We build fenced robot welding cells. The next type needs an overhead gantry with two hanging six-axis arms, a large one for handling and a small one for welding, because the floor below has to stay free for fixtures.

1. Volume: ten gantries a year.
2. The large arm carries 50 kg (gripper and part), with the centre of mass up to 150 mm ahead of the tool mount and 100 mm to its side. The small arm carries 10 kg, up to 75 mm ahead and 50 mm aside.
3. The large arm holds a part while the small one welds it. Both must get to the same point under the gantry's centre line, 1.2 m above the floor. Each reaches at least 1.8 m from its turning axis, and down to 0.7 m above the floor.
4. Each arm travels at least 4.5 m along the gantry, wherever the other stands. Speed: 1.8 m/s for the large arm, 2.2 m/s for the small one.
5. One arm stretching out may shift the other's tool by 2 mm at most.
6. Tool mounts: ISO 9409-1-100-6-M8 on the large arm; six M5 on a 64 mm circle on the small one.
7. The torch's hose pack, 25 mm across, must follow the torch without dragging over the part.
8. The bay is 7.5 m long and 4.6 m high. Leave 5 m clear between the feet. The slab is up to 15 mm out of level.
9. The hall crane lifts 3 t.
10. Nothing may drop when power fails, and an arm that overruns at full speed must be stopped.
11. An arm must come off for repair without single wires being undone.
12. It works two shifts in a welding shop, with dust and spatter, at 5 to 40 °C.
13. We supply the control cabinets: 400 V three-phase for motors, 24 V and 5 V.

# The design

**Two arms that have to pass each other**

The travel requirement settles the layout. Two carriages under one beam, or on one face of it, can never change places. Two beams would let them pass, but they need twice the columns and put the arms further from a shared part. I use one beam and hang a carriage on each side face. The closest parts of the two carriages are the brackets that tow the energy chains. Each stops 28 mm short of the centre plane, so the carriages pass with 56 mm between them. The arms can still touch, and the controllers must prevent that.

The large arm, A, turns about an axis 590 mm from the beam's centre, and the small one, B, about one 480 mm out. Their shoulders hang 2,455 and 2,280 mm above the floor. The shared point at 1.2 m is 1.33 m from A's shoulder and 1.13 m from B's, well inside their reach.

**What the beam must resist**

A with its carriage and load weighs about 960 kg, B's set about 550 kg (both estimated). With both at mid-span the beam carries 14.8 kN. That is easy. The twist is harder: 9.4 kN at 0.59 m is 5.6 kN m, and A stretched sideways adds about 3.5, so I design for 9 kN m.

Take 20 mm flanges 300 wide and two 12 mm webs 520 high. As a closed box they have a torsion constant of 4 × (268 × 540)² / (2 × 268/20 + 2 × 540/12) = 7.2 × 10⁸ mm⁴. The same steel as an I-section has about 4 × 10⁶, some 180 times less, so the I-section is out. The box sags 0.30 mm and twists 0.24 mrad.

The columns take that moment across the beam, so their 550 mm side lies that way and the 200 mm side along it. Each adds 0.10 mrad at its head. At B's tool, 2.7 m below the beam's middle, all this comes to roughly 1.3 mm, before any give in joints and feet.

The beam's box alone is 24,480 mm² × 6.56 m, or 1.26 t; with strips, rails and racks it comes to about 2.4 t. It therefore bolts to the columns, with eight M20 and two 16 mm dowels at each end, and every lift stays under 3 t. Twelve hollow levelling screws carry the feet, with M16 anchors through them. They give about 40 mm of adjustment.

**Running along it**

Each carriage has four ball blocks on two rails 460 mm apart, size 55 for A and 35 for B. A's moment pulls about 8 kN on each upper block, a small part of what that size carries. Rail seats are welded strips, milled in line after stress relief, each with a datum shoulder. B's strips are 15 mm thicker, which makes up for its lower blocks, so both carriage plates stand equally far out.

Rack and pinion suits 5 m of travel; a screw that long would whip. Both sides use a 15 N m servo. Through 7:1 and a pinion of 42.4 mm pitch radius, A gets 15 × 7 × 0.92 / 0.0424 = 2.28 kN, or 2.4 m/s², and reaches 2 m/s in 0.84 m. B has 5:1 and 31.8 mm: 2.17 kN and 2.5 m/s.

At full speed A brings ½ × 960 × 2² = 1.9 kJ to a buffer rated at 3.4 kJ. Over the 48 mm stroke that is about 4 g. B brings 1.7 kJ, but being faster it stops at nearly 7 g. Either is a crash stop after which the arm should be inspected. It can load the shoulders with about 13 and 5 kN m; if their reducers can't take that, the buffers need a longer stroke. Limit switches cut the drive first.

**The arms, joint by joint**

Cycloidal reducers with their own main bearings form the large joints, so no separate bearings are needed there. Base, turret and upper arm are grey iron, since their weight lies near the shoulder: A's 85 kg upper arm takes only about 0.37 kN m of the shoulder's torque. From the elbow outward the castings are aluminium.

A's shoulder, stretched level, holds 85, 90, 55 and 50 kg at 0.44, 0.9, 1.65 and 2.23 m, or 3.1 kN m. Its drive gives 30 × 141 × 0.8 = 3.38 kN m. That is under a tenth more, on estimated masses, so these must be taken from the model before release, and the reducer's rating checked. The elbow needs about 1.1 kN m with a level forearm. Limited to the reducer's 980 N m, it could pass through that posture on peak torque but not stay there, and A has to hold parts still for welding. So it may use the servo's full 11.5 × 1.5 × 89 × 0.8 = 1.23 kN m, and the amplifier caps peaks at 2,400 N m, under the 2,450 that the reducer may take at every start and stop. The reducer's 980 N m is a rating for turning, and the mean over a work cycle has to be checked against it. At A's wrist, 50 kg at 0.34 m with the hand's own weight makes about 177 N m, against 213.

B's shoulder needs about 0.81 kN m at full level stretch and has 796 N m, so there is no continuous margin for lifting, which takes peak torque for a moment. Standing still is easier, since friction then helps the servo: it needs at most 810 / 153 = 5.3 of its 6.5 N m. The reducer's rating has to be checked for 0.81 kN m. Its elbow needs 0.24 kN m of 0.35, and its wrist tilt about 20 N m of 23.

A has a solid wrist, with its three motors at the elbow instead of out at the hand. The last axis is driven by a 10 mm shaft inside a 25 mm tube. Unsupported over 863 mm it would whirl near 1,600 rpm, and it runs at 4,733. Two bronze bushes divide it into thirds, which raises the limit ninefold, to about 14,700.

B needs the opposite. A hose pack outside the wrist would swing into the part, so the middle stays open. Two small servos lie to one side and drive tilt and flange along a narrow arm, through hypoid sets of 60:1 and 45:3. Ordinary bevels would need further reduction stages there. The tightest passage is 30 mm, beside the harness in the forearm's cable pipe. The cost is a tight bend: an arc that starts 56 mm from the tilt axis has a radius of 56 / tan(θ/2), so the 35 mm conduit keeps three diameters only to about ±55°. Beyond that it wears, and I treat it as a service part. At the full ±140° the radius is 20 mm and it kinks, so with a torch fitted the tilt must be limited; the buyer has yet to say what tilt the welds need.

**Making ten a year**

The frame is plate and hollow section, cut and welded, with the seats and holes that locate beam, rails, blocks and arms made afterwards. Arm links are sand castings with 3 mm of stock on machined faces, risers on the heavy hubs and chills where a riser can't feed. The first aluminium ones should be sectioned at their thin walls. Most motor covers are laser-sintered PA12, which needs no mould; the one over B's shoulder motor is cast aluminium. Flat covers are cut from sheet or plate. Reducers, servos, rails, racks, mitre and hypoid gears are bought. The spur gears are hobbed and case-hardened but not ground; teeth cut thinner by 0.06 of a module leave room for the distortion, and they will be louder than ground ones.

**Cables and service**

Each side's feed climbs its column, lies in a trough above the beam and crosses to the carriage in a closed chain of 150 mm bend radius. Inside the arms, loose wires pass five of the hollow reducers in steel pipes, which keep them off the gears and out of the grease. Each harness ends at two sockets in the arm's base, so an arm is wired and tried on the floor. To take it down, unscrew the hood, pull two plugs, support the arm and undo four screws (M20 on A, M16 on B); two dowels locate it on return.

Columns are levelled and anchored first, then the beam goes on. One side is finished before the other: rails, carriage, drive, chain, arm and last the hood.

**Check against the brief**

- Volume: met; no piece needs a hard mould or die.
- Loads: 50 kg is within A's servos for a long hold, also with the forearm level; its shoulder's margin for lifting, the ratings of its shoulder and wrist reducers and the mean load on its elbow reducer are still to be checked. B's servos hold 10 kg stretched level, but lift it there only on peak torque; their mean torque over a work cycle and the rating of its shoulder reducer are still to be checked. Both rest on estimated link masses.
- Reach: met, 2.05 and 2.00 m to the wrist centres, which get down to 0.55 and 0.43 m. The shared point is met.
- Travel: met, 5.0 m each at 2.0 and 2.5 m/s.
- Shift of the other tool: about 1.3 mm calculated; to be tested.
- Tool mounts: met, six M8 on 100 mm with a 63 mm register, and six M5 on 64 mm.
- Hose pack: passage met at 30 mm; bend missed beyond about ±55° of tilt; conduit life at large tilts to be tested.
- Bay: met, 6.70 m long, 4.16 m high, 5.76 m between the feet. Levelling met.
- Crane: met, heaviest lift about 2.0 t, the beam before its rails and racks go on.
- Power failure: spring brakes on all 14 axes; holding to be tested at full load. The gripper, not in the model, must keep its grip without power. Overrun: met on energy along the beam, not yet shown for the shoulders' strength, missed in the arms' joints, where only the controller's limits act. The first three joints of each arm must get fixed stops that withstand a hit at full speed and load; their size has to be worked out, and they will cost some swing.
- Arm removal: met.
- Two shifts, dust, spatter and 5 to 40 °C: sealed joints, closed chains and automatic rack grease, but rails and racks lie open, with seals only on the blocks; to be tested, and bellows added if spatter gets in. The reducers' life has yet to be worked out. The plastic covers will mark.
- Supply: met; each side plugs in at a box on its column.

The model below has no fixed stops in the arms' joints yet. I won't release it before they are in.

design.py (build123d, millimetres) builds the pieces and their assembly, and ends with product, the parts list, where each made piece names the folder of its shop programs. Its other words: bodies: what moves as one, the first standing still; joins: how the copies of a body hold; joints: a tree, each at 0 in the pose drawn; stops: copies that meet at the end of a range; couples: gears, screws, belts and cables; cables: drawn only; order: each copy with the way it comes from, and how far; show: about six seconds of the product at work; stands: false if it is held, hung or bolted down; mounted: what a wall, door or bench holds; carries: the load of its use; yearly: how many are made in a year; spec: the ratings, loads, sizes and flows of such a product; drives: what moves each axis; tools: tool points with their payload; harnesses: wires and cables with their ends, holds and runs, cut to length. Part 1 of 5:

FILE: design.py
"""Overhead twin travel axis with two inverted six-axis arms: A (50 kg, solid wrist) and B (10 kg, hollow wrist)."""
import functools
import math
from bisect import bisect
from collections import defaultdict, namedtuple
from contextlib import contextmanager
from itertools import accumulate
from types import SimpleNamespace as Sizes

from build123d import *


# ------------------------------------------------------------------ sizes: frame
SPAN = 6160
COLUMN = Sizes(w=550, d=200, wall=12, r=24, top=3030)
FOOT = Sizes(w=680, d=400, t=35, lift=45, screws=[(x, y) for x in (-300, 0, 300) for y in (-160, 160)])
HEAD = Sizes(w=570, d=400, t=30)
SADDLE = Sizes(w=440, t=40, bolts=[(x, y) for x in (-188, -80, 80, 188) for y in (-160, 160)], dowels=[(-35, -160), (35, 160)])
RIB = Sizes(h=210, d=85, t=20, x=139)
LEVELLER = Sizes(thread=30, pitch=1.5, bore=18, length=100, head=14, flats=36, pad_d=70, pad_t=10)
BEAM = Sizes(length=6560, w=300, low=3100, high=3660, flange=20, web=12, face=140, end=15, diaphragms=(-3080, -1850, -620, 620, 1850, 3080))
TRACK = Sizes(length=6000, rails=(3150, 3610), rack=3444, rack_pitch=125, helix=19.528, stroke=5000, overrun=10, buffer=3275)
TROUGH = Sizes(inner=40, outer=205, floor=3780, wall=80, t=2, length=1500, brackets=range(-2625, 2626, 750), bracket_w=60, bracket_wall=6, bracket_length=420)
CHAIN = Sizes(w=150, h=60, radius=150, pitch=91, straight=3185, fixed=330, moving=-150)
GLIDE = Sizes(w=30, t=10, length=3420, apart=120)
BOX = Sizes(w=300, d=190, low=3570, top=3842, t=3, entry=96)
SKIM = 2  # milled off the seats of the guides and the arms after welding; what is left beside a seat is its datum shoulder
BACK_T, CHEEK_T, HOOD_T, LUG, LUG_LENGTH = 25, 12, 3, 20, 40
PINION_TEETH, FELT_TEETH = 20, 18
BUFFER = Sizes(d=64, length=225, stroke=48, out=180, block=100)  # carriage A brings 1.9 kJ at full speed

# A side of the beam is laid out as (along the beam, height, outward). crown: centre and radius of the cheek's arc.
SIDE_A = Sizes(tag="A", sign=-1, at=10, length=660, back=228, low=2995, mount=3020, plate=40, plate_out=890, axis=590, crown=(-120, -156, 840), nose=35,
               lugs=(28, 50, 72), rail=55, strip=20, module=4, rack=39, ratio=7, speed=2000)
SIDE_B = Sizes(tag="B", sign=1, at=140, length=600, back=228, low=2705, mount=2730, plate=30, plate_out=690, axis=480, crown=(-743, 50, 1250), nose=35,
               lugs=(5, 26, 47), rail=35, strip=35, module=3, rack=29, ratio=5, speed=2500)
GUIDES = {55: Sizes(w=53, h=48, pitch=120, screw=14, sink=20, block=(150, 100, 70), holes=75, bolt=12),
          35: Sizes(w=34, h=32, pitch=80, screw=8, sink=12, block=(105, 70, 55), holes=50, bolt=8)}
GEARBOX = Sizes(flange=(210, 160, 16), cube=150, motor_up=125, motor_out=75, shaft=32, key=10)
JUNCTION = Sizes(w=320, d=124, h=100, out=330)
# The connector plate in the mouth of each arm's base, and the window over it in the carriage
PANEL = Sizes(ledge=44, t=5, w=124, apart=64, socket=29, insert=12, pillars=70, window=(128, 150), screws={"A": (50, 374), "B": (50, 228)})
BUNDLE = Sizes(feed=35, switches=9, base={"A": 16, "B": 13}, arm=11, forearm=8)  # diameters of the harnesses

# ------------------------------------------------------------------ sizes: arms
ARM_A = Sizes(shoulder=565, reach=150, upper=870, offset=170, fore=1016, hand=175, pose=(91, -25, 61, 7, 66, 0), payload=50,
              ranges=((-180, 180), (-90, 135), (-280, 160), (-360, 360), (-125, 125), (-360, 360)), speeds=(175, 175, 175, 250, 250, 355))
ARM_B = Sizes(shoulder=450, reach=150, upper=790, offset=200, fore=1040, hand=100, pose=(15, -35.5, 80, 0, 0, 0), payload=10,
              ranges=((-170, 170), (-90, 160), (-275, 180), (-200, 200), (-140, 140), (-450, 450)), speeds=(165, 165, 175, 350, 340, 520))
STOCK = 3  # on cast faces that are machined

# AC servos with spring brake and absolute encoder
Servo = namedtuple("Servo", "name square length spigot pcd screw shaft reach key cap torque amps kg")
SERVO_174 = Servo("Servo 174", 174, 195, 114.3, 200, 12, 35, 70, 10, 32, 30, 16, 27)
SERVO_130L = Servo("Servo 130 long", 130, 250, 110, 145, 8, 24, 55, 8, 32, 15, 11, 17)
SERVO_130 = Servo("Servo 130", 130, 190, 110, 145, 8, 24, 55, 8, 32, 11.5, 8, 13)
SERVO_110 = Servo("Servo 110", 110, 150, 95, 125, 8, 19, 45, 6, 24, 6.5, 5, 7)
SERVO_80 = Servo("Servo 80", 80, 120, 70, 90, 5, 16, 35, 5, 20, 3.2, 3, 3.4)
SERVO_60 = Servo("Servo 60", 60, 62, 50, 70, 4, 14, 30, 5, 20, 0.9, 1.5, 1.2)
SERVO_40 = Servo("Servo 40", 40, 95, 30, 46, 3, 8, 25, 3, 15, 0.55, 1, 0.7)
CURRENT_LIMITS = {"A6": 130, "B6": 10}  # N m at the joint: the amplifiers spare the belt of A6 and the gears of B6
PEAK_LIMITS = {"A3": 2400}  # and, at every start and stop, the reducer of A3

# Reducers with their own main bearings and lip seals
Reducer = namedtuple("Reducer", "name kind d h spigot pilot case_bolts out out_bolts bore hub ratio")
REDUCER_320 = Reducer("Reducer 320", "hollow cycloidal", 320, 55, 255, 18, (292, 16, 12), 250, (205, 12, 14), 70, 110, 59)
REDUCER_300 = Reducer("Reducer 300", "cycloidal", 300, 40, 240, 20, (274, 16, 12), 235, (190, 16, 16), 0, 56, 141)
REDUCER_250 = Reducer("Reducer 250", "hollow cycloidal", 250, 38, 175, 16, (228, 16, 10), 190, (144, 9, 12), 50, 84, 89)  # 980 N m, 2450 to start and stop
REDUCER_225 = Reducer("Reducer 225", "hollow cycloidal", 225, 38, 175, 16, (204, 12, 8), 172, (135, 8, 12), 50, 84, 89)
REDUCER_190 = Reducer("Reducer 190", "cycloidal", 190, 34, 145, 14, (171, 12, 8), 145, (110, 8, 12), 0, 34, 153)
REDUCER_186 = Reducer("Reducer 186", "hollow cycloidal", 186, 36, 140, 12, (172, 12, 6), 154, (140, 12, 8), 30, 60, 59)
REDUCER_160 = Reducer("Reducer 160", "hollow cycloidal", 160, 34, 110, 10, (140, 12, 6), 118, (90, 8, 10), 30, 60, 105)
REDUCER_156 = Reducer("Reducer 156", "hollow strain wave", 156, 24, 100, 4, (141, 12, 6), 122, (98, 8, 8), 12, 31, 50)
REDUCER_150 = Reducer("Reducer 150", "strain wave", 150, 23, 100, 4, (136, 12, 5), 118, (70, 8, 6), 0, 14, 80)
REDUCER_136 = Reducer("Reducer 136", "hollow strain wave", 136, 30, 100, 10, (124, 8, 5), 96, (80, 6, 6), 52, 70, 30)
REGISTER, SPIGOT, RUNNING_GAP = 4, 3, 2  # depth of a register; height of a spigot between two housings; gap between case and link

# Spur stages between servo and reducer
Stage = namedtuple("Stage", "module wheel pinion width")
STAGE_A1, STAGE_A3, STAGE_A4 = Stage(2.5, 88, 40, 25), Stage(2, 63, 42, 20), Stage(1.5, 70, 42, 14)
STAGE_A5, STAGE_B3, STAGE_B4, STAGE_B6 = Stage(1.5, 70, 42, 14), Stage(1.5, 50, 38, 15), Stage(1.5, 58, 30, 12), Stage(1, 61, 17, 10)
# Pipes that keep the harness off the gears and the grease off the harness
Pipe = namedtuple("Pipe", "d chamber reducer servo")
PIPES = {"A1": Pipe(55, 54, REDUCER_320, SERVO_130L), "A3": Pipe(40, 51, REDUCER_250, SERVO_130), "B1": Pipe(40, 44, REDUCER_225, SERVO_110),
         "B3": Pipe(22, 33, REDUCER_160, SERVO_80), "B4": Pipe(45, 28, REDUCER_136, SERVO_60)}
PIPE_WALL, PIPE_SHOULDER = 1.5, 4
Mitre = namedtuple("Mitre", "name module teeth face bore hub back key")  # back: from the cones' apex to the hub's end
MITRE_56, MITRE_30 = Mitre("Mitre gear 56", 2, 28, 8, 25, 42, 41, 5), Mitre("Mitre gear 30", 1.5, 20, 6, 10, 20, 26, 3)
# High-ratio hypoid sets: a left-handed pinion, offset from the wheel's axis, meshes so far short of its middle.
Hypoid = namedtuple("Hypoid", "teeth starts addendum flank thinning")
HYPOIDS = {"B5": Hypoid(60, 1, 0.7, 22, 0.06), "B6": Hypoid(45, 3, 0.9, 30, 0.25)}
HYPOID = Sizes(wheel=74, face=7, pinion=14, ahead=7, behind=9, offset=22, short=25, clearance=0.2)
BELT = Sizes(pulley=33.9, w=9, t=1.9, roller=36, at=(48, 25))  # over the roller its pitch line is 305 long
BEARINGS = {"6800": (10, 19, 5, 12.9), "6900": (10, 22, 6, 13.8), "6000": (10, 26, 8, 15.1), "7000": (10, 26, 8, 15.1), "6005": (25, 47, 12, 32)}  # bore, outside, width, inner ring
KEYS = {3: (3, 1.8, 1.4), 5: (5, 3, 2.3), 6: (6, 3.5, 2.8), 8: (7, 4, 3.3), 10: (8, 5, 3.3)}  # DIN 6885, by width: height, depth in the shaft and in the hub
PIN = Sizes(d=5, length=16, tight=0.02, play=0.03, land=1.2, narrow=3.6, collar=7, well=8, sunk=1.7, under=0.2)  # the wrists' dowels; the diamond pin's shank, head and collar
KEY_LENGTH = 12  # the 40 flange servos come with a 3 mm key on 8 mm, and their drive shafts repeat it

# Metric threads: pitch, clearance hole, head diameter, key
THREADS = {3: (0.5, 3.4, 5.5, 2.5), 4: (0.7, 4.5, 7, 3), 5: (0.8, 5.5, 8.5, 4), 6: (1, 6.6, 10, 5), 8: (1.25, 9, 13, 6), 10: (1.5, 11, 16, 8),
           12: (1.75, 13.5, 18, 10), 14: (2, 15.5, 21, 12), 16: (2, 17.5, 24, 14), 20: (2.5, 22, 30, 17), 28: (1, 29, 0, 0), 30: (LEVELLER.pitch, 33, 45, 22)}
LENGTHS = (4, 5, 6, 8, 10, 12, 16, 20, 25, 30, 35, 40, 45, 50, 55, 60, 65, 70, 80, 90, 100, 110, 120, 130, 140)
HEX_HEADS = {10: (16, 6.4), 20: (30, 12.5)}  # across flats, height
DRILL_POINT = 118

S355, S235, IRON, A356, ALU = "structural steel S355", "mild steel S235", "cast iron", "aluminium A356", "aluminium 6061-T6"
GEAR_STEEL, C45, SHAFTING, GALVANISED, ALU_SHEET = "case-hardening steel 16MnCr5", "steel C45", "hardened shaft steel", "galvanised steel DX51D", "aluminium 5052-H32"
BLUE, YELLOW, DARK, BLACK = "#1560a8 paint", "#e2bd2a paint", "#2c2d30 paint", "#141416 paint"

# ------------------------------------------------------------------ features
X, Y, Z = Vector(1, 0, 0), Vector(0, 1, 0), Vector(0, 0, 1)
CUT, FLIP = Mode.SUBTRACT, Rot(180, 0, 0)
# What is machined after the blank is made. Each lies at a Location whose z points out of the metal.
Hole = namedtuple("Hole", "at d depth kind", defaults=["drill"])  # kind: drill, ream, tap, tap through, or jig (reamed first, to hold the work)
Seat = namedtuple("Seat", "at d rise mouth", defaults=[0])  # a round floor, cleared up to rise; a fit has a lead-in at the height of its mouth
Spigot = namedtuple("Spigot", "at d rise")  # a round boss, left standing on its floor
Pocket = namedtuple("Pocket", "at outline rise")
Band = namedtuple("Band", "at length w rise")  # a flat seat that runs out at both ends
Teeth = namedtuple("Teeth", "module count z0 z1")
Keyway = namedtuple("Keyway", "w to z0 z1")
Keyseat = namedtuple("Keyseat", "at w length depth")  # in a shaft that lies along the x of at
Flats = namedtuple("Flats", "across z0 z1")
LEAD_IN, BACKLASH = 0.5, 0.06  # backlash as a part of the module
PRESS, BOND = 0.03, 0.03  # interference of a ground hub on a ground shaft; play that retaining compound fills


def on(origin, z=Z, x=None):
    z = Vector(z)
    return Location(Plane(origin, x_dir=x or (Y if abs(z.X) > 0.9 else X), z_dir=z))


def polar(r, degrees):
    return r * math.cos(math.radians(degrees)), r * math.sin(math.radians(degrees))


def circle_of(d, count, start=0, skip=()):
    return [polar(d / 2, start + 360 * k / count) for k in range(count) if k not in skip]


def grid(w, h, at=(0, 0)):
    return [(at[0] + i * w / 2, at[1] + j * h / 2) for i, j in ((-1, -1), (1, -1), (1, 1), (-1, 1))]


def corners(*points):
    """An outline from its corners (u, v, radius), anticlockwise, as the circles that it wraps; a hollow corner has a negative radius."""
    circles = []
    for before, (u, v, r), after in zip(points[-1:] + points[:-1], points, points[1:] + points[:1]):
        a, b = (Vector(p[0] - u, p[1] - v).normalized() for p in (before, after))
        centre = Vector(u, v) + (a + b) * (r / abs(a.cross(b).Z))
        circles.append((centre.X, centre.Y, math.copysign(r, b.cross(a).Z)))
    return circles


def rect(u0, u1, v0, v1, r=0):
    return corners((u0, v0, r), (u1, v0, r), (u1, v1, r), (u0, v1, r))


def centred(w, h, r=0):
    return rect(-w / 2, w / 2, -h / 2, h / 2, r)


def slot(length, w):
    return [((w - length) / 2, 0, w / 2), ((length - w) / 2, 0, w / 2)]


def grown(outline, by):
    return [(u, v, r + by) for u, v, r in outline]


def wrap(outline):
    """The face inside a band laid anticlockwise round circles (u, v, radius)."""
    lines = []
    for (u0, v0, r0), (u1, v1, r1) in zip(outline, outline[1:] + outline[:1]):
        side = math.degrees(math.atan2(v1 - v0, u1 - u0) - math.acos((r0 - r1) / math.hypot(u1 - u0, v1 - v0)))
        lines.append((Vector(u0, v0) + Vector(polar(r0, side)), Vector(u1, v1) + Vector(polar(r1, side)), side))
    edges = []
    for (u, v, r), before, line in zip(outline, lines[-1:] + lines[:-1], lines):
        if (line[0] - before[1]).length > 1e-6:
            sweep = (line[2] - before[2]) % 360 - 360 * (r < 0)
            edges.append(Edge.make_three_point_arc(before[1], Vector(u, v) + Vector(polar(r, before[2] + sweep / 2)), line[0]))
        edges.append(Edge.make_line(line[0], line[1]))
    return Face(Wire(edges))


def across(axis, level):
    """The sketch plane square to an axis: (y, z) across x, (x, z) across y, (x, y) across z."""
    return {"x": Plane.YZ.offset(level), "y": Plane.XZ.offset(-level), "z": Plane.XY.offset(level)}[axis]


def pad(axis, outline, start, end, edge=0, mode=Mode.ADD):
    """Extrudes an outline along an axis. edge rounds both ends, or (first, last)."""
    way = {"x": X, "y": Y, "z": Z}[axis]
    face = outline if isinstance(outline, Face) else wrap(outline)
    solid = Solid.extrude(across(axis, start) * face, way * (end - start))
    for level, r in zip((start, end), edge if isinstance(edge, tuple) else (edge, edge)):
        if r:
            solid = solid.fillet(r, [e for e in solid.edges() if all(abs((e @ t).dot(way) - level) < 1e-4 for t in (0, 0.5))])
    add(solid, mode=mode)


def boss(axis, d, start, end, at=(0, 0), edge=0, mode=Mode.ADD):
    pad(axis, Pos(*at) * Face(Wire.make_circle(d / 2)), start, end, edge, mode)


def bore(axis, d, start, end, at=(0, 0), edge=0):
    boss(axis, d, start, end, at, edge, CUT)


def turned(profile, at=Location(), mode=Mode.ADD):
    """Revolves a half section of (diameter, z) or (diameter, z, corner radius) about z."""
    half = wrap(corners(*[(p[0] / 2, p[1], p[2] if len(p) > 2 else 0) for p in profile]))
    add(at * Solid.revolve(Plane.XZ * half, 360, Axis.Z), mode=mode)


def tapered(axis, sections, mode=Mode.ADD):
    """A ruled loft through (level, outline)."""
    add(Solid.make_loft([(across(axis, level) * wrap(outline)).outer_wire() for level, outline in sections], ruled=True), mode=mode)


def oval(z, half, y0, y1, fullness):
    """A limb's section at height z: 2 x half wide in x, from y0 to y1; fullness 2 is an ellipse, 6 nearly square."""
    bend = lambda c: math.copysign(abs(c) ** (2 / fullness), c)
    fine = [Vector(-half * bend(math.cos(k * math.pi / 400)), (y0 + y1) / 2 - (y1 - y0) / 2 * bend(math.sin(k * math.pi / 400)), z) for k in range(801)]
    run = [0, *accumulate((b - a).length for a, b in zip(fine, fine[1:]))]
    spots = [(bisect(run, s := run[-1] * k / 24) - 1, s) for k in range(24)]
    points = [fine[i] + (fine[i + 1] - fine[i]) * ((s - run[i]) / (run[i + 1] - run[i])) for i, s in spots]
    return Wire([Edge.make_spline(points, periodic=True, parameters=list(range(25)))])


def limb(rows, wall=0, mode=Mode.ADD):
    """A smooth loft along z through rows (z, x0, x1, y0, y1, fullness); with a wall, the room inside it."""
    add(Solid.make_loft([Pos((x0 + x1) / 2, 0) * oval(z, (x1 - x0) / 2 - wall, y0 + wall, y1 - wall, n) for z, x0, x1, y0, y1, n in rows]), mode=mode)


def half_tooth(module, count, r):
    """Half the angle of a 20 degree involute tooth at radius r, in degrees."""
    involute, pressure = lambda a: math.tan(a) - a, math.radians(20)
    base = module * count / 2 * math.cos(pressure)
    return math.degrees((math.pi / 2 - BACKLASH) / count + involute(pressure) - involute(math.acos(min(base / r, 1))))


def gear_face(module, count, depth=None):
    """A spur gear's section, with a tooth on +x; depth is the normal module of a helical one."""
    pitch, depth = module * count / 2, depth or module
    root, tip = pitch - 1.25 * depth, pitch + depth
    foot = max(root, pitch * math.cos(math.radians(20)))
    radii, edges = [foot + (tip - foot) * f for f in (0, 0.5, 1)], []
    for k in range(count):
        spot = lambda r, side, k=k: Vector(polar(r, 360 * k / count + side * half_tooth(module, count, r)))
        edges += [Edge.make_three_point_arc(*(spot(r, side) for r in radii)) for side in (-1, 1)]
        edges += [Edge.make_line(spot(root, side), spot(foot, side)) for side in (-1, 1) if foot > root]
        edges.append(Edge.make_three_point_arc(spot(tip, -1), spot(tip, 0), spot(tip, 1)))
        edges.append(Edge.make_three_point_arc(spot(root, 1), spot(root, 0, k + 0.5), spot(root, -1, k + 1)))
    return Face(Wire(edges))


def tap_drill(d):
    return round(d - THREADS[d][0] + 0.01, 1)


def cutter(cut):
    """The room that one machined feature takes."""
    def spun(*points):
        return cut.at * Solid.revolve(Face(Wire.make_polygon([(d / 2, 0, z) for d, z in points])), 360, Axis.Z)
    point = lambda d: d / 2 / math.tan(math.radians(DRILL_POINT / 2))
    match cut:
        case Hole(_, d, depth, "tap"):
            core, deep = tap_drill(d), depth + 2 * THREADS[d][0]
            return spun((0, 1), (d, 1), (d, -depth), (core, -depth), (core, -deep), (0, -deep - point(core)))
        case Hole(_, d, depth, "ream"):
            return spun((0, 1), (d, 1), (d, -depth), (d - 0.3, -depth), (d - 0.3, -depth - 1), (0, -depth - 1 - point(d - 0.3)))
        case Hole(_, d, depth, _):
            return spun((0, 1), (d, 1), (d, -depth), (0, -depth - point(d)))
        case Seat(_, d, rise, 0):
            return spun((0, 0), (d, 0), (d, rise), (0, rise))
        case Seat(_, d, _, mouth):
            return spun((0, 0), (d, 0), (d, mouth - LEAD_IN), (d + 4 * LEAD_IN, mouth + LEAD_IN), (0, mouth + LEAD_IN))
        case Spigot(_, d, rise):
            return spun((d, 0), (d + 40, 0), (d + 40, rise + 1), (d, rise + 1))
        case Pocket(at, outline, rise):
            return at * Solid.extrude(wrap(outline), Z * rise)
        case Band(at, length, w, rise):
            return at * Solid.extrude(wrap(centred(length + 2, w)), Z * (rise + 1))
        case Teeth(module, count, z0, z1):
            return Pos(0, 0, z0) * Solid.extrude(Face(Wire.make_circle(module * (count / 2 + 2)), [gear_face(module, count).outer_wire()]), Z * (z1 - z0))
        case Keyway(w, to, z0, z1):
            return Solid.make_box(to, w, z1 - z0, Plane((0, -w / 2, z0)))
        case Keyseat(at, w, length, depth):
            return at * Pos(0, 0, -depth) * Solid.extrude(wrap(slot(length, w)), Z * (depth + 1))
        case Flats(size, z0, z1):
            return Pos(0, 0, z0) * Solid.extrude(Face(Wire.make_circle(size), [wrap(hexagon(size)).outer_wire()]), Z * (z1 - z0))


def hexagon(flats):
    return [(u, v, 0) for u, v in circle_of(flats / math.cos(math.pi / 6), 6)]


def octagon(u0, u1, v0, v1, c, r=0):
    return corners(*[(u, v, r) for u, v in ((u0 + c, v0), (u1 - c, v0), (u1, v0 + c), (u1, v1 - c), (u1 - c, v1), (u0 + c, v1), (u0, v1 - c), (u0, v0 + c))])


# ------------------------------------------------------------------ the list of pieces
PIECES, MAKERS, CUTS = {}, {}, defaultdict(list)


def register(name, entry, shape, *sizes):
    """Enters a piece. shape builds its blank."""
    @functools.cache
    def make():
        return make.blank() - [cutter(cut) for cut in CUTS[name]] if CUTS[name] else make.blank()
    make.piece, make.entry, make.cuts, make.blank = name, entry, CUTS[name], functools.cache(lambda: shape(*sizes))
    PIECES[name], MAKERS[name] = entry, make
    return make


def made(name, material, finish, *sizes, **more):
    return lambda shape: register(name, {"folder": name.lower().replace(" ", "_"), "material": material, "finish": finish, **more}, shape, *sizes)


def bought(name, title, finish, shape, *sizes, **more):
    if name not in PIECES:
        register(name, {"bought": title, **({"finish": finish} if finish else {}), **more}, shape, *sizes)
    return name


def thread(d, z0, z1, male=True):
    return {"male": male, "d": d, "pitch": THREADS[d][0], "from": [0, 0, z0], "to": [0, 0, z1]}


def plate(outline, t, *windows):
    """A flat piece on z = 0; a window is an outline, or (u, v, diameter)."""
    with BuildPart() as part:
        pad("z", outline, 0, t)
        for window in windows:
            if isinstance(window, tuple):
                bore("z", window[2], 0, t, window[:2])
            else:
                pad("z", window, 0, t, mode=CUT)
    return part.part


def box_tube(w, h, wall, r, length):
    with BuildPart() as part:
        with BuildSketch():
            RectangleRounded(w, h, r)
            RectangleRounded(w - 2 * wall, h - 2 * wall, r - wall, mode=CUT)
        extrude(amount=length)
    return part.part


def rod(d, length, inside=0):
    with BuildPart() as part:
        with BuildSketch():
            Circle(d / 2)
            if inside:
                Circle(inside / 2, mode=CUT)
        extrude(amount=length)
    return part.part


def revolved(*profile):
    with BuildPart() as part:
        turned(profile)
    return part.part


# ------------------------------------------------------------------ standard parts and bought units
def make_screw(standard, d, length):
    _, _, head, key = THREADS[d]
    tip = min(0.6, 0.12 * d)
    shank = [(0, -length), (d - 2 * tip, -length), (d, tip - length), (d, 0)]
    with BuildPart() as part:
        if standard == "ISO4762":
            turned([*shank, (head, 0), (head, 0.9 * d), (head - 0.2 * d, d), (0, d)])
            pad("z", hexagon(key), 0.45 * d, d, mode=CUT)
        elif standard == "ISO7380":
            turned([*shank, (1.75 * d, 0), (1.75 * d, 0.08 * d), (1.4 * d, 0.38 * d, 0.8 * d), (0.8 * d, 0.55 * d), (0, 0.55 * d)])
            pad("z", hexagon(key - 1), 0.2 * d, d, mode=CUT)
        elif standard == "ISO4017":
            turned([*shank, (0, 0)])
            pad("z", hexagon(HEX_HEADS[d][0]), 0, HEX_HEADS[d][1])
        else:
            turned([*shank, (0, 0)])
            pad("z", hexagon(d / 2), -d / 2, 0, mode=CUT)
    return part.part


def make_nut(d, flats, h):
    return plate(hexagon(flats), h, (0, 0, d))


def make_dowel(d, length):
    return revolved((0, 0), (0.8 * d, 0), (d, 0.1 * d), (d, length - 0.1 * d), (0.8 * d, length), (0, length))


def make_diamond_pin():
    """A round shank and a collar under z = 0; the head is relieved to two lands, which look along y."""
    p, shank, head, end = PIN, PIN.d + PIN.tight, PIN.d - PIN.play, PIN.length / 2
    with BuildPart() as part:
        turned([(0, -p.under), (head, -p.under), (head, end - 1), (p.d - 2, end), (0, end)])
        flank = [(p.land / 2, -p.d / 2, 0), (p.narrow / 2, 0, 0), (p.land / 2, p.d / 2, 0)]
        pad("z", flank + [(-u, -v, 0) for u, v, _ in flank], -p.under, end, mode=Mode.INTERSECT)
        turned([(0, -end), (p.d - 2 * LEAD_IN, -end), (shank, LEAD_IN - end), (shank, -p.sunk), (p.collar, -p.sunk), (p.collar, -p.under), (0, -p.under)])
    return part.part


def make_o_ring(inside, cord):
    with BuildPart() as part:
        Torus((inside + cord) / 2, cord / 2)
    return part.part


def make_pillar(d, flats, h, stud):
    with BuildPart() as part:
        pad("z", hexagon(flats), 0, h)
        boss("z", d, -stud, 0)
    return part.part


def make_lip_seal(shaft, seat, h):
    return revolved((shaft - 0.4, 1), (shaft + 2, 0), (shaft + 3, h - 2), (seat - 3, h - 2), (seat - 3, 0), (seat + 0.3, 0), (seat + 0.3, h), (shaft + 1, h))


def make_grease_nipple():
    with BuildPart() as part:
        turned([(0, -6), (6, -6), (6, 0), (4, 3), (4, 6), (6.5, 7.5), (4, 10), (0, 10)])
        pad("z", hexagon(7), 0, 3)
    return part.part


def make_eye_bolt():
    with BuildPart() as part:
        turned([(0, -13), (8, -13), (8, 0), (20, 0), (20, 3), (12, 8), (0, 8)])
        with Locations(on((0, 0, 20), Y)):
            Torus(14, 4)
    return part.part


def rail_section(g, play=0):
    w, waist, h = g.w / 2 + play, g.w * 0.36 + play, g.h + play
    half = [(w, 0), (w, 0.3 * g.h + play), (waist, 0.45 * g.h + play), (waist, 0.6 * g.h - play), (w, 0.75 * g.h - play), (w, h - 3), (w - 3, h)]
    return [(u, v, 0) for u, v in half] + [(-u, v, 0) for u, v in reversed(half)]


def make_rail(g):
    with BuildPart() as part:
        pad("x", rail_section(g), -TRACK.length / 2, TRACK.length / 2)
    return part.part


def make_runner(g, length, inset):
    _, w, h = g.block
    with BuildPart() as part:
        pad("x", rect(inset - w / 2, w / 2 - inset, 0.2 * g.h, h - inset, 3), -length / 2, length / 2)
        pad("x", rail_section(g, 0.03), -length / 2, length / 2, mode=CUT)
    return part.part


def transverse(module):
    return module / math.cos(math.radians(TRACK.helix))


def make_rack(side):
    """Along x; the teeth point to -y from the pitch line y = 0, with a gap at x = 0 halfway across."""
    m, half, pitch = side.module, TRACK.length / 2, math.pi * transverse(side.module)
    flank, skew = math.tan(math.radians(20)), side.rack * math.tan(math.radians(TRACK.helix))
    last = int((half - skew / 2) / pitch - 0.5)
    gap = [(-pitch / 4 - m * flank - 0.1, -m), (-pitch / 4 + 1.25 * m * flank - 0.1, 1.25 * m)]
    line = [(k * pitch + u, v) for k in range(-last, last + 1) for u, v in gap + [(-u, v) for u, v in reversed(gap)]][1:-1]
    section = Face(Wire.make_polygon([*line, (line[-1][0], side.rack - m), (line[0][0], side.rack - m)]))
    with BuildPart() as part:
        add(Solid.extrude(Pos(skew / 2, 0) * section, (-skew, 0, side.rack)), clean=False)
    return part.part


def keyed(d, key, z0, z1, play=0, mode=Mode.ADD):
    """A shaft with its parallel key on +x; with play, the bore for it."""
    boss("z", d + play, z0, z1, mode=mode)
    if key:
        pad("z", rect(0, (keyway_top if play else key_top)(d, key), -(key + play) / 2, (key + play) / 2), z0, z1, mode=mode)


def key_top(d, key):
    height, sunk, _ = KEYS[key]
    return d / 2 + height - sunk


def keyway_top(d, key):
    return d / 2 + KEYS[key][2]


def make_helical_pinion(module, count, width, hole, key):
    twist = math.degrees(width * math.tan(math.radians(TRACK.helix)) / (transverse(module) * count / 2))
    with BuildPart() as part:
        add(Solid.extrude_linear_with_rotation(gear_face(transverse(module), count, module).rotate(Axis.Z, -twist / 2), (0, 0, 0), (0, 0, width), twist))
        if key:
            keyed(hole, key, 0, width, 0.02, CUT)
        else:
            bore("z", hole, 0, width)
    return part.part


def make_coupling(d, length, split, first, second):
    """Its two bores, each (diameter, key), meet at split."""
    with BuildPart() as part:
        boss("z", d, 0, length, edge=1)
        keyed(*first, 0, split, 0.02, CUT)
        keyed(*second, split, length, 0.02, CUT)
    return part.part


def make_buffer():
    b, head = BUFFER, BUFFER.length - 25
    return revolved((0, -30), (20, -30), (20, 0), (b.d, 0), (b.d, head - b.stroke), (24, head - b.stroke), (24, head), (48, head), (48, b.length, 3), (0, b.length))


def make_gearbox_case():
    g, (w, h, t) = GEARBOX, GEARBOX.flange
    with BuildPart() as part:
        pad("z", rect(-w / 2, w / 2, -h / 2, h / 2, 8), 0, t)
        pad("z", rect(-g.cube / 2, g.cube / 2, -g.cube / 2, g.cube / 2, 12), t, g.cube - 10, (0, 4))
        boss("z", 110, g.cube - 10, g.cube, edge=(0, 3))
        boss("y", 110, g.cube / 2, g.motor_up - 20, (0, g.motor_out))
        pad("y", rect(-65, 65, g.motor_out - 65, g.motor_out + 65, 8), g.motor_up - 20, g.motor_up)
        bore("y", SERVO_130L.spigot + 0.04, g.motor_up - 4, g.motor_up, (0, g.motor_out))
        bore("y", 44.1, 0, g.motor_up, (0, g.motor_out))
        bore("z", 60.1, 0, 120)
    return part.part


def make_gearbox_output(shoulder, length):
    with BuildPart() as part:
        boss("z", 60, 0, 119.9)
        boss("z", 42, -shoulder, 0)
        keyed(GEARBOX.shaft, GEARBOX.key, -shoulder - length, -shoulder)
    return part.part


def make_gearbox_input():
    s = SERVO_130L
    with BuildPart() as part:
        boss("z", 44, 6, GEARBOX.motor_up - 30.5)
        keyed(s.shaft, s.key, 6, s.reach, 0.02, CUT)
    return part.part


def servo_sockets(s):
    """Mouth, way out and plug of the power socket and of the encoder socket."""
    if s.square >= 130:
        return [(Vector(s.square / 2 + 17, y, 40 - s.length), Z, plug) for y, plug in ((-17, "M23 6"), (17, "M17 8"))]
    return [(Vector(s.square / 2 + 10, 0, z - s.length), X, plug) for z, plug in ((30, "Mini-Fit 2x3"), (11, "Micro-Fit 2x3"))]


def pilot_size(d):
    """A spigot that slides into a seat of d; seats over 100 are milled, the others bored."""
    return d - (0.13 if d > 100 else 0.03)


def seal_size(spigot):
    """Bore and cord of the O-ring that lies in a face round a spigot."""
    return (math.ceil(spigot) + 2, 2) if spigot < 100 else (math.ceil(spigot) + 3, 3)


def seal_groove(spigot, way):
    inside, cord = seal_size(spigot)
    z0, z1 = sorted((0, way * 0.8 * cord))
    turned([(inside - 0.3 * cord, z0), (inside + 2.3 * cord, z0), (inside + 2.3 * cord, z1), (inside - 0.3 * cord, z1)], mode=CUT)


def make_servo_stator(s):
    """The flange's face lies at z = 0 and the shaft points to +z."""
    half, corner = s.square / 2, s.square - math.sqrt(2) * (s.pcd / 2 - THREADS[s.screw][2] / 2 - 1)
    with BuildPart() as part:
        pad("z", rect(-half, half, -half, half, s.screw), -1.5 * s.screw, 0)
        pad("z", octagon(-half, half, -half, half, corner), -s.length, -1.5 * s.screw)
        boss("z", pilot_size(s.spigot), 0, 3)
        if s.square >= 130:
            pad("z", rect(half - 8, half + 33, -33, 33, 4), -s.length, 40 - s.length)
        else:
            pad("z", rect(half - 2, half + 10, -9, 9, 1), 2 - s.length, 40 - s.length)
        bore("z", s.shaft + 0.1, -s.length, 3)
        bore("z", half + 1, 14.9 - s.length, -14.9)
        seal_groove(s.spigot, -1)
    return part.part


def make_servo_rotor(s):
    with BuildPart() as part:
        boss("z", s.shaft, 1 - s.length, 6)
        boss("z", s.square / 2, 15 - s.length, -15)
        keyed(s.shaft, s.key, 6, s.reach)
    return part.part


def make_servo_encoder(s):
    with BuildPart() as part:
        boss("z", min(s.square - 4, 0.3 * s.square + 40), -s.length - s.cap, -s.length, edge=(4, 0))
    return part.part


def output_face(r):
    return r.h + RUNNING_GAP + REGISTER


def make_reducer_case(r):
    """It stands on its link at z = 0; the output looks to +z."""
    with BuildPart() as part:
        turned([(r.hub + 0.1, -r.pilot), (r.spigot - 2, -r.pilot), (pilot_size(r.spigot), 1 - r.pilot), (pilot_size(r.spigot), 0), (r.d, 0), (r.d, r.h - 1),
                (r.d - 2, r.h), (r.out + 0.1, r.h), (r.out + 0.1, 4), (r.hub + 0.1, 4)])
        seal_groove(r.spigot, 1)
    return part.part


def make_reducer_output(r):
    top = output_face(r)
    return revolved((r.hub + 0.1, 4.05), (pilot_size(r.out), 4.05), (pilot_size(r.out), top - 1), (r.out - 2, top), (r.bore, top), (r.bore, top - 8), (r.hub + 0.1, top - 8))


def make_reducer_input(r, stub, servo, wall, journal):
    """journal: the diameter of a gear's seat on the stub, and the height of its shoulder."""
    d, shoulder = journal or (r.hub, 0)
    with BuildPart() as part:
        boss("z", r.hub, shoulder, output_face(r) - 8.05)
        boss("z", d, -r.pilot - stub, shoulder)
        if r.bore:
            bore("z", r.bore, -r.pilot - stub, output_face(r))
        elif servo:
            keyed(servo.shaft, servo.key, -r.pilot - stub, servo.reach - wall, 0.02, CUT)
    return part.part


def make_mitre_gear(g, key=0):
    """The cones' apex lies at the origin and the hub on +z. Without a key its bore is a press fit."""
    m, radius, virtual = g.module, g.module * g.teeth / 2, g.teeth * math.sqrt(2)
    toe, rise = 1 - g.face / (radius * math.sqrt(2)), Vector(1, 0, -1).normalized()

    def spot(height, side, scale):
        u, v = polar(m * virtual / 2 + height, side * 0.96 * half_tooth(m, virtual, m * virtual / 2 + height))
        return (Vector(radius, 0, radius) + rise * (u - m * virtual / 2) + Y * v) * scale

    def section(scale):
        flanks = [Edge.make_three_point_arc(*(spot(h * m, side, scale) for h in (-1.4, 0, 0.9))) for side in (-1, 1)]
        return Wire([*flanks, *(Edge.make_line(spot(h * m, -1, scale), spot(h * m, 1, scale)) for h in (-1.4, 0.9))])

    tooth, root, heel = Solid.make_loft([section(toe + 0.02), section(0.98)], ruled=True), spot(-1.25 * m, 0, 1), spot(-2.2 * m, 0, 1)
    with BuildPart() as part:
        turned([(g.bore - PRESS, root.Z * toe), (2 * root.X * toe, root.Z * toe), (2 * root.X, root.Z), (2 * heel.X, heel.Z), (g.hub, heel.Z), (g.hub, g.back), (g.bore - PRESS, g.back)])
        add([tooth.rotate(Axis.Z, 360 * k / g.teeth) for k in range(g.teeth)])
        if key:
            keyed(g.bore, key, 0, g.back, 0.02, CUT)
    return part.part


def hypoid_lead(h):
    """The pinion's lead, and its lead angle in radians."""
    radius = HYPOID.pinion / 2 - h.addendum
    lead = 2 * math.pi * HYPOID.offset / (h.teeth / h.starts - HYPOID.short / radius)
    return lead, math.atan(lead / (2 * math.pi * radius))


def make_hypoid_wheel(h, height, hole, hub=0):
    """Its back lies on z = 0, and the pinion's axis at height."""
    g, slope = HYPOID, hypoid_lead(h)[1]
    base, root = g.offset * math.cos(slope) + g.short * math.sin(slope), height - g.pinion / 2 - g.clearance
    unwound = lambda r: math.sqrt(r * r - base * base) / base - math.acos(base / r)
    start, radii = math.atan2(g.offset, -g.short) + unwound(math.hypot(g.offset, g.short)), [g.wheel / 2 - g.face * f - 0.2 for f in (1, 0.5, 0)]

    def section(z):
        half = math.pi / h.teeth / 2 - ((z - root - g.clearance - h.addendum) * math.tan(math.radians(h.flank)) + h.thinning) / base
        spot = lambda r, side: Vector(*polar(r, math.degrees(start - unwound(r) + side * half)), z)
        return Wire([*(Edge.make_three_point_arc(*(spot(r, side) for r in radii)) for side in (-1, 1)), *(Edge.make_line(spot(r, -1), spot(r, 1)) for r in radii[::2])])

    tooth = Solid.make_loft([section(root - 0.1), section(root + g.clearance + 2 * h.addendum)], ruled=True)
    with BuildPart() as part:
        turned([(0, 0), (g.wheel - 10, 0), (g.wheel, 3), (g.wheel, root), (0, root)])
        if hub:
            boss("z", 14, 0, hub)
        bore("z", hole, 0, height + hub)
        add([tooth.rotate(Axis.Z, 360 * k / h.teeth) for k in range(h.teeth)])
    return part.part


def make_hypoid_pinion(h, shank, *collars):
    """The mesh lies at z = 0, with a gap toward +x. Behind it come a collar, the journal and the shank."""
    g, lead, (collar, journal, end) = HYPOID, hypoid_lead(h)[0], collars
    pitch, radius = lead / h.starts, g.pinion / 2 - h.addendum
    flank = [(r, pitch / 4 + (r - radius) * math.tan(math.radians(h.flank))) for r in (radius - h.addendum - g.clearance, g.pinion / 2 + 0.2)]
    gap = Face(Wire.make_polygon([(r, 0, z) for r, z in flank] + [(r, 0, -z) for r, z in reversed(flank)]))
    turn, count = Solid.sweep(gap, Edge.make_helix(lead, lead, radius, lefthand=True), is_frenet=True), math.ceil(g.behind / pitch)
    with BuildPart() as part:
        boss("z", g.pinion, -g.behind, g.ahead)
        for k in range(-count - h.starts, count + 1):
            add(Pos(0, 0, k * pitch) * turn, mode=CUT, clean=False)
        turned([(0, journal), (9, journal), (10, journal + LEAD_IN), (10, collar), (g.pinion + 0.5, collar), (g.pinion + 0.5, 0.3 - g.behind), (0, 0.3 - g.behind)])
        boss("z", shank, end, journal)
    return part.part


def make_ring_nut():
    return plate(Face(Wire.make_circle(14)), 6, (0, 0, 21), *[(x, y, 2) for x, y in circle_of(24.5, 4)])


def make_belt(centres):
    inside = [(0, 0, BELT.pulley / 2), (centres, 0, BELT.pulley / 2), (*BELT.at, -BELT.roller / 2 - BELT.t)]
    return plate(grown(inside, BELT.t), BELT.w, inside)


def make_cable_entry(d, pitch, width):
    with BuildPart() as part:
        pad("z", [(0, -pitch / 2, 7), (0, 0, width / 2), (0, pitch / 2, 7), (0, 0, width / 2)], 0, 8)
        bore("z", d, 0, 8)
    return part.part


def clamp_screw(d):
    return max(d, 9) / 2 + 8


def make_cable_clamp(d, rim):
    with BuildPart() as part:
        pad("x", rect(-clamp_screw(d) - 6.5, clamp_screw(d) + 6.5, 0, d + 2 * rim, 2), -10, 10)
        bore("x", d, -10, 10, (0, d / 2 + rim))
    return part.part


def make_earth_stud():
    with BuildPart() as part:
        boss("z", 8, -10, 16)
        for start, end in ((0, 6), (7.5, 14)):
            pad("z", hexagon(13), start, end)
    return part.part


def make_junction_box():
    j = JUNCTION
    with BuildPart() as part:
        pad("z", rect(-j.w / 2 - 20, j.w / 2 + 20, -j.d / 2, j.d / 2, 6), 0, 4)
        pad("z", rect(-j.w / 2, j.w / 2, -j.d / 2, j.d / 2, 8), 4, j.h, (0, 3))
    return part.part


def chain_bend(side):
    return (CHAIN.fixed + side.at + CHAIN.moving - CHAIN.straight) / 2


def make_energy_chain(side):
    """The bend's centre lies at the origin; the lower and the upper run leave it along +x."""
    c, lower, upper = CHAIN, CHAIN.fixed - chain_bend(side), side.at + CHAIN.moving - chain_bend(side)

    def along(s):
        turn = min(max(s - lower, 0), math.pi * c.radius)
        return Rot(0, 0, -math.degrees(turn / c.radius)) * Pos(lower + turn - s, -c.radius)

    def band(h):
        with BuildSketch() as sketch:
            Circle(c.radius + h / 2)
            Circle(c.radius - h / 2, mode=CUT)
            Rectangle(2 * c.radius, 4 * c.radius, align=(Align.MIN, Align.CENTER), mode=CUT)
            for y, length in ((-c.radius, lower), (c.radius, upper)):
                with Locations((0, y)):
                    Rectangle(length, h, align=(Align.MIN, Align.CENTER))
            if h == c.h:
                with Locations([along(k * c.pitch) * Pos(0, y) for k in range(1, links) for y in (-h / 2, h / 2)]):
                    Rectangle(6, 6, mode=CUT)
        return sketch.face()

    links = int((c.straight + math.pi * c.radius) / c.pitch)
    with BuildPart() as part:
        pad("z", band(c.h), -c.w / 2, c.w / 2)
        pad("z", band(c.h - 10), 12 - c.w / 2, c.w / 2 - 12, mode=CUT)
    return part.part


def make_towed_chain_end():
    with BuildPart() as part:
        pad("z", rect(0, 70, -CHAIN.w / 2 - 16, CHAIN.w / 2 + 16), 0, 5)
        pad("z", rect(0, 240, -CHAIN.w / 2, CHAIN.w / 2), 0, CHAIN.h)
    return part.part


def make_bulkhead():
    """Size 16B, with a 40-pole insert, whose back stands through the plate."""
    with BuildPart() as part:
        pad("z", centred(113, 43, 5), 0, 4)
        pad("z", centred(93, 43, 4), 4, PANEL.socket)
        pad("z", centred(78, 33, 2), -PANEL.insert, 0)
    return part.part


def make_chain_end(d):
    with BuildPart() as part:
        pad("z", rect(0, 70, -CHAIN.w / 2, CHAIN.w / 2), 0, 5)
        pad("z", rect(0, 20, -CHAIN.w / 2, CHAIN.w / 2), 5, CHAIN.h)
        bore("x", d, 0, 20, (0, CHAIN.h / 2))
    return part.part


# ------------------------------------------------------------------ pieces: columns and beam
FOOT_TOP = FOOT.lift + FOOT.t
WEB_HEIGHT = BEAM.high - BEAM.low - 2 * BEAM.flange
# The welded beam is stress-relieved and then fed through the gantry machine, so the strips come in lengths that it cuts at one setting
STRIP = Sizes(Rail=1200, Rack=2000, proud=5)

make_column = made("Column", S355, BLUE, COLUMN.w, COLUMN.d, COLUMN.wall, COLUMN.r, COLUMN.top - FOOT_TOP)(box_tube)
make_foot_plate = made("Foot plate", S355, BLUE, centred(FOOT.w, FOOT.d, 10), FOOT.t, (0, 0, 80))(plate)
make_head_plate = made("Head plate", S355, BLUE, octagon(-HEAD.w / 2, HEAD.w / 2, -HEAD.d / 2, HEAD.d / 2, 70, 10), HEAD.t)(plate)
make_column_rib = made("Column rib", S355, BLUE, corners((0, 0, 0), (RIB.d, 0, 0), (RIB.d, 30, 5), (25, RIB.h, 5), (0, RIB.h, 0)), RIB.t)(plate)
make_saddle_plate = made("Saddle plate", S355, BLUE, centred(SADDLE.w, HEAD.d, 10), SADDLE.t)(plate)
# The beam is longer than the saw takes, so its box is welded from plate
make_top_flange = made("Top flange", S355, BLUE, centred(BEAM.length, BEAM.w), BEAM.flange)(plate)
make_bottom_flange = made("Bottom flange", S355, BLUE, centred(BEAM.length, BEAM.w), BEAM.flange)(plate)
make_beam_web = made("Beam web", S355, BLUE, centred(BEAM.length, WEB_HEIGHT), BEAM.web)(plate)
make_diaphragm = made("Diaphragm", S355, BLUE, octagon(BEAM.web - BEAM.face, BEAM.face - BEAM.web, -WEB_HEIGHT / 2, WEB_HEIGHT / 2, 20), BEAM.web, (0, 0, 100))(plate)
make_end_plate = made("End plate", S355, BLUE, centred(BEAM.w, BEAM.high - BEAM.low, 5), BEAM.end, (0, -200, 20))(plate)
make_stop_block = made("Stop block", S355, BLUE, centred(80, 70), BUFFER.block)(plate)
make_trough_bracket = made("Trough bracket", S235, BLUE, TROUGH.bracket_w, TROUGH.floor - BEAM.high, TROUGH.bracket_wall, 1.5 * TROUGH.bracket_wall, TROUGH.bracket_length)(box_tube)


@made("Levelling screw", C45, "zinc steel", threads=[thread(LEVELLER.thread, 0, LEVELLER.length - LEVELLER.head - 6)])
def make_levelling_screw():
    s, neck = LEVELLER, LEVELLER.length - LEVELLER.head
    with BuildPart() as part:
        turned([(s.bore, 0), (s.thread - 3, 0), (s.thread, 1.5), (s.thread, neck), (41, neck), (41, s.length - 1.5), (38, s.length), (s.bore, s.length)])
    return part.part


make_levelling_screw.cuts.append(Flats(LEVELLER.flats, LEVELLER.length - LEVELLER.head, LEVELLER.length))


@made("Floor pad", C45, "zinc steel")
def make_floor_pad():
    s, top = LEVELLER, LEVELLER.pad_t + 4
    with BuildPart() as part:
        turned([(s.bore, 0), (s.pad_d - 2, 0), (s.pad_d, 1), (s.pad_d, top - 3), (s.pad_d - 6, top), (s.thread + 1, top), (s.thread + 1, s.pad_t), (s.bore, s.pad_t)])
    return part.part


@made("Trough", GALVANISED, "zinc steel")
def make_trough():
    half, t = (TROUGH.outer - TROUGH.inner) / 2, TROUGH.t
    with BuildPart() as part:
        pad("x", corners((-half, 0, 2 * t), (half, 0, 2 * t), (half, TROUGH.wall, 0), (half - t, TROUGH.wall, 0), (half - t, t, t), (t - half, t, t),
                         (t - half, TROUGH.wall, 0), (-half, TROUGH.wall, 0)), 0, TROUGH.length)
    return part.part


# ------------------------------------------------------------------ pieces: carriages
HOOD_INSET, STRIKER_LENGTH, LID_T = 4, 75, 8
DRIVER = Sizes(w=80, t=8, low=3770, reach=200)
CHAIN_TOP = TROUGH.floor + TROUGH.t + GLIDE.t + 2 * CHAIN.radius + CHAIN.h


def crown_height(side, out, inset=0):
    u, v, r = side.crown
    return v + math.sqrt((r - inset) ** 2 - (out - u) ** 2)


def nose_centre(side):
    u, v, r = side.crown
    return u + math.sqrt((r - side.nose) ** 2 - (side.nose - v) ** 2), side.nose


def hood_arc(side):
    """The hood's outer radius, the angles at which it begins and ends, and the one where the notch for the drive box begins."""
    u, v, r = side.crown
    r -= HOOD_INSET
    return r, math.degrees(math.asin((side.nose + 18 - v) / r)), math.degrees(math.acos((BACK_T + 2 - u) / r)), math.degrees(math.acos((BOX.d + 5 - u) / r))


def inner_length(side):
    return side.length - 2 * CHEEK_T


def deck_height(side):
    return side.mount - SKIM + side.plate


def cheek(side):
    """Outward along x and up along y, from the lower corner at the beam."""
    centre, nose = Vector(side.crown[:2]), Vector(nose_centre(side))
    blend = centre + (nose - centre).normalized() * side.crown[2]
    with BuildPart() as part:
        with BuildSketch():
            with BuildLine():
                Polyline((0, crown_height(side, 0)), (0, 0), (nose.X, 0))
                RadiusArc((nose.X, 0), blend, -side.nose)
                RadiusArc(blend, (0, crown_height(side, 0)), -side.crown[2])
            make_face()
        extrude(amount=CHEEK_T)
    return part.part


def pinion_height(side, teeth=PINION_TEETH):
    return TRACK.rack - transverse(side.module) * teeth / 2


def carriage_plate(side):
    half, tongue = inner_length(side) / 2, BOX.w / 2 - BOX.t
    shoulder, top = round(crown_height(side, BACK_T, HOOD_INSET)), BOX.top - side.low
    with BuildPart() as part:
        pad("z", corners((-half, 0, 0), (half, 0, 0), (half, shoulder, 0), (tongue, shoulder, 0), (tongue, top, 0), (-tongue, top, 0), (-tongue, shoulder, 0), (-half, shoulder, 0)), 0, BACK_T)
        bore("z", 125, 0, BACK_T, (0, round(pinion_height(side)) - 5 - side.low))  # the pinion passes
    return part.part

def hood(side):
    """Rolled about z."""
    r, first, last, notch = hood_arc(side)
    with BuildPart() as part:
        for half, start, mode in ((inner_length(side) / 2 - 1, first, Mode.ADD), (BOX.w / 2 + 2, notch, CUT)):
            with BuildSketch(Plane.XZ.rotated((0, 0, start))):
                with Locations((r - HOOD_T / 2, 0)):
                    Rectangle(HOOD_T + 2 * (mode == CUT), 2 * half)
            revolve(axis=Axis.Z, revolution_arc=last - start + (mode == CUT), mode=mode)
    return part.part


BOX_LAP = 75  # the box's sides overlap the carriage plate's tongue by this height


@made("Drive box", S235, BLUE)
def make_drive_box():
    """Its front lies on z = 0, the sides rise from it; y is up."""
    half, t, h = BOX.w / 2, BOX.t, BOX.top - BOX.low
    with BuildPart() as part:
        pad("y", corners((-half, 0, 2 * t), (half, 0, 2 * t), (half, BOX.d, 0), (half - t, BOX.d, 0), (half - t, t, t), (t - half, t, t), (t - half, BOX.d, 0), (-half, BOX.d, 0)), 0, h)
        pad("x", rect(0, h - BOX_LAP, BOX.d - BACK_T - 1, BOX.d), -half, half, mode=CUT)
    return part.part


@made("Chain driver", S355, BLACK)
def make_chain_driver():
    """Of the folding grade S355MC, which takes a radius of its own thickness."""
    d, h = DRIVER, CHAIN_TOP + DRIVER.t - DRIVER.low
    with BuildPart() as part:
        pad("x", corners((0, 0, 0), (h, 0, 2 * d.t + 1), (h, d.reach, 0), (h - d.t, d.reach, 0), (h - d.t, d.t, d.t + 1), (0, d.t, 0)), 0, d.w)
    return part.part


make_drive_box_lid = made("Drive box lid", S235, BLUE, rect(-BOX.w / 2, BOX.w / 2, -BOX.d, 0, 2 * BOX.t), LID_T)(plate)
make_hood_lug = made("Hood lug", S235, BLUE, centred(LUG, LUG), LUG_LENGTH)(plate)
make_striker = made("Striker", S355, BLUE, centred(60, 60), STRIKER_LENGTH)(plate)
make_jack_block = made("Jack block", S355, BLUE, centred(30, 25), 120)(plate)
make_switch_cam = made("Switch cam", S235, "zinc steel", centred(160, 70, 3), 6)(plate)
make_pinion_washer = made("Pinion washer", C45, "blackened steel", (11, 0), (42, 0), (42, 3), (40, 4), (11, 4))(revolved)


def side_pieces(side):
    tag, inner = side.tag, inner_length(side)
    return (made(f"Rail strip {tag}", S355, BLUE, centred(60, side.strip + STRIP.proud), STRIP.Rail)(plate),
            made(f"Rack strip {tag}", S355, BLUE, centred(side.rack + 1, side.strip + STRIP.proud), STRIP.Rack)(plate),
            made(f"Carriage plate {tag}", S355, BLUE, side)(carriage_plate),
            made(f"Cheek {tag}", S355, BLUE, side)(cheek),
            made(f"Arm plate {tag}", S355, BLUE, rect(-inner / 2, inner / 2, side.axis - side.plate_out, side.axis - side.back - BACK_T), side.plate, centred(*PANEL.window, 20))(plate),
            made(f"Nose bar {tag}", S235, BLUE, 40, inner)(rod),
            made(f"Hood {tag}", S235, BLUE, side)(hood))


make_rail_strip_a, make_rack_strip_a, make_carriage_plate_a, make_cheek_a, make_arm_plate_a, make_nose_bar_a, make_hood_a = side_pieces(SIDE_A)
make_rail_strip_b, make_rack_strip_b, make_carriage_plate_b, make_cheek_b, make_arm_plate_b, make_nose_bar_b, make_hood_b = side_pieces(SIDE_B)


# ------------------------------------------------------------------ pieces: gears
# The flanks are hobbed and case-hardened. The shop has no gear grinder, so the backlash takes up what hardening moves
def centres(stage):
    return stage.module * (stage.wheel + stage.pinion) / 2


def servo_depth(r, s):
    """From a reducer's seat back to the seat of the servo beside it."""
    return r.pilot + RUNNING_GAP + s.reach


def centre_gear(r, stage):
    """A ring that sits with a register on the reducer's hollow input."""
    tip, w, c = stage.module * (stage.wheel + 2), stage.width, LEAD_IN
    with BuildPart() as part:
        turned([(r.bore, c), (r.bore + 2 * c, 0), (tip - 2 * c, 0), (tip, c), (tip, w - c), (tip - 2 * c, w), (r.hub + 2 * c, w), (r.hub, w - c), (r.hub, w - 3), (r.bore, w - 3)])
    return part.part


def hub_gear(module, teeth, width, hole, hub, length):
    """Teeth from z = 0 to width, and a hub beyond."""
    tip, c = module * (teeth + 2), LEAD_IN
    with BuildPart() as part:
        turned([(hole, c), (hole + 2 * c, 0), (tip - 2 * c, 0), (tip, c), (tip, width - c), (tip - 2 * c, width), (hub, width), (hub, length - c), (hub - 2 * c, length), (hole + 2 * c, length), (hole, length - c)])
    return part.part


def pipe_foot(pipe):
    return servo_depth(pipe.reducer, pipe.servo) - PIPE_SHOULDER


make_a1_cable_pipe, make_a3_cable_pipe, make_b1_cable_pipe, make_b3_cable_pipe, make_b4_cable_pipe = [
    made(f"{axis} cable pipe", "stainless steel 304", "steel", p.d, pipe_foot(p) + output_face(p.reducer), p.d - 2 * PIPE_WALL)(rod) for axis, p in PIPES.items()]


def cored_for_pipe(axis):
    return PIPES[axis].d - 2 * STOCK


def pinion_hub(s):
    return s.shaft + 18


def centre_gear_piece(name, r, stage):
    make = made(name, GEAR_STEEL, "steel", r, stage)(centre_gear)
    make.cuts.append(Teeth(stage.module, stage.wheel, 0, stage.width))
    return make


def pinion_piece(name, s, stage, length=None):
    length = length or s.reach - 6
    make = made(name, GEAR_STEEL, "steel", stage.module, stage.pinion, stage.width + 1, s.shaft, pinion_hub(s), length)(hub_gear)
    make.cuts.extend([Teeth(stage.module, stage.pinion, 0, stage.width + 1), Keyway(s.key, keyway_top(s.shaft, s.key), 0, length)])
    return make


# ------------------------------------------------------------------ pieces: arm A
# Each link is drawn upright in its own joint's frame: x forward, y to the left, z away from the base.
# The seats of the reducers, along their axes, and of the wrist's servos:
A = Sizes(seat1=268, motor1=172, seat2=22, wall2=52, seat3=105, seat4=180, motors=75, joint=855, seat5=-46, seat6=133, head=115, cross=96, pilot4=80, pilot6=64,
          hub=108, cover2=266, cover3=252, bridge=310, wrist_cover=72, side=-100, tube_bore=13, hub5=22, floor=126)
A.deck = A.seat1 + servo_depth(REDUCER_320, SERVO_130L)
A.back3 = A.seat3 - servo_depth(REDUCER_250, SERVO_130)
A.gear4 = A.seat4 - REDUCER_186.pilot - RUNNING_GAP
A.gear5 = A.gear4 - STAGE_A4.width - 4
A_BASE_BOLTS, A_BASE_DOWELS = [(x, y) for x in (-268, 212) for y in (-243, 243)], [(-215, 248), (-215, -248)]
A_SHOULDER_HATCH, A_ELBOW_COVER = [(0, 140, 76), (-4, 250, 66)], [(0, 730, 46), (0, ARM_A.upper, 102)]
A_SHOULDER_COVER = [(-52, 79, 23), (52, 79, 23), *A_SHOULDER_HATCH, A_SHOULDER_HATCH[0]]
A_WELLS = circle_of(*REDUCER_300.out_bolts[:2], 11.25)[2:6]  # four of the A2 bolts are reached from under the cover
A_CLAMP_PADS = [(-4, 136, 255), (0, 170, 735)]  # for the harness, one under each cover
A_BRIDGE = [(-105, 368, 22), (25, 368, 22), (ARM_A.reach, ARM_A.shoulder, 62), (-105, 410, 22)]
A_BRIDGE_SCREWS = [(-112, 360), (32, 360), (112, 452), (197, 545), (165, 614), (0, 488), (-114, 416)]
A_BRIDGE_CLAMP = (30, 450)
A_WRIST_COVER = [(ARM_A.fore + 12, -38, 45), (ARM_A.fore, 4, 56)]
A_WRIST_SCREWS = [(30, -70), (-8, -69), (47, -21), (-38, -28), (44, 25), (-44, 25), (18, 49), (-18, 49)]
A_WRIST_DOWELS = [(-49, 0), (49, 0)]
A_FOREARM_PADS = Sizes(at=(365, 665), top=67)
A1_SLEEVE, A1_CAP = rect(-235, -40, -54, 98, 14), rect(-233, -97, -52, 84, 14)
A1_SLEEVE_EARS, A1_CAP_EARS = [(-170, -61), (-70, -61), (-170, 105)], [(-165, -59), (-165, 91), (-90, 16)]
A2_EARS, A3_EARS, A_WRIST_EARS = [(272, 500), (272, 630), (150, 682), (8, 565)], [(55, -79), (-20, -79), (-57, 0)], [(-90, 269), (0, 269), (90, 269), (-130, 267), (130, 267), (-90, 118)]
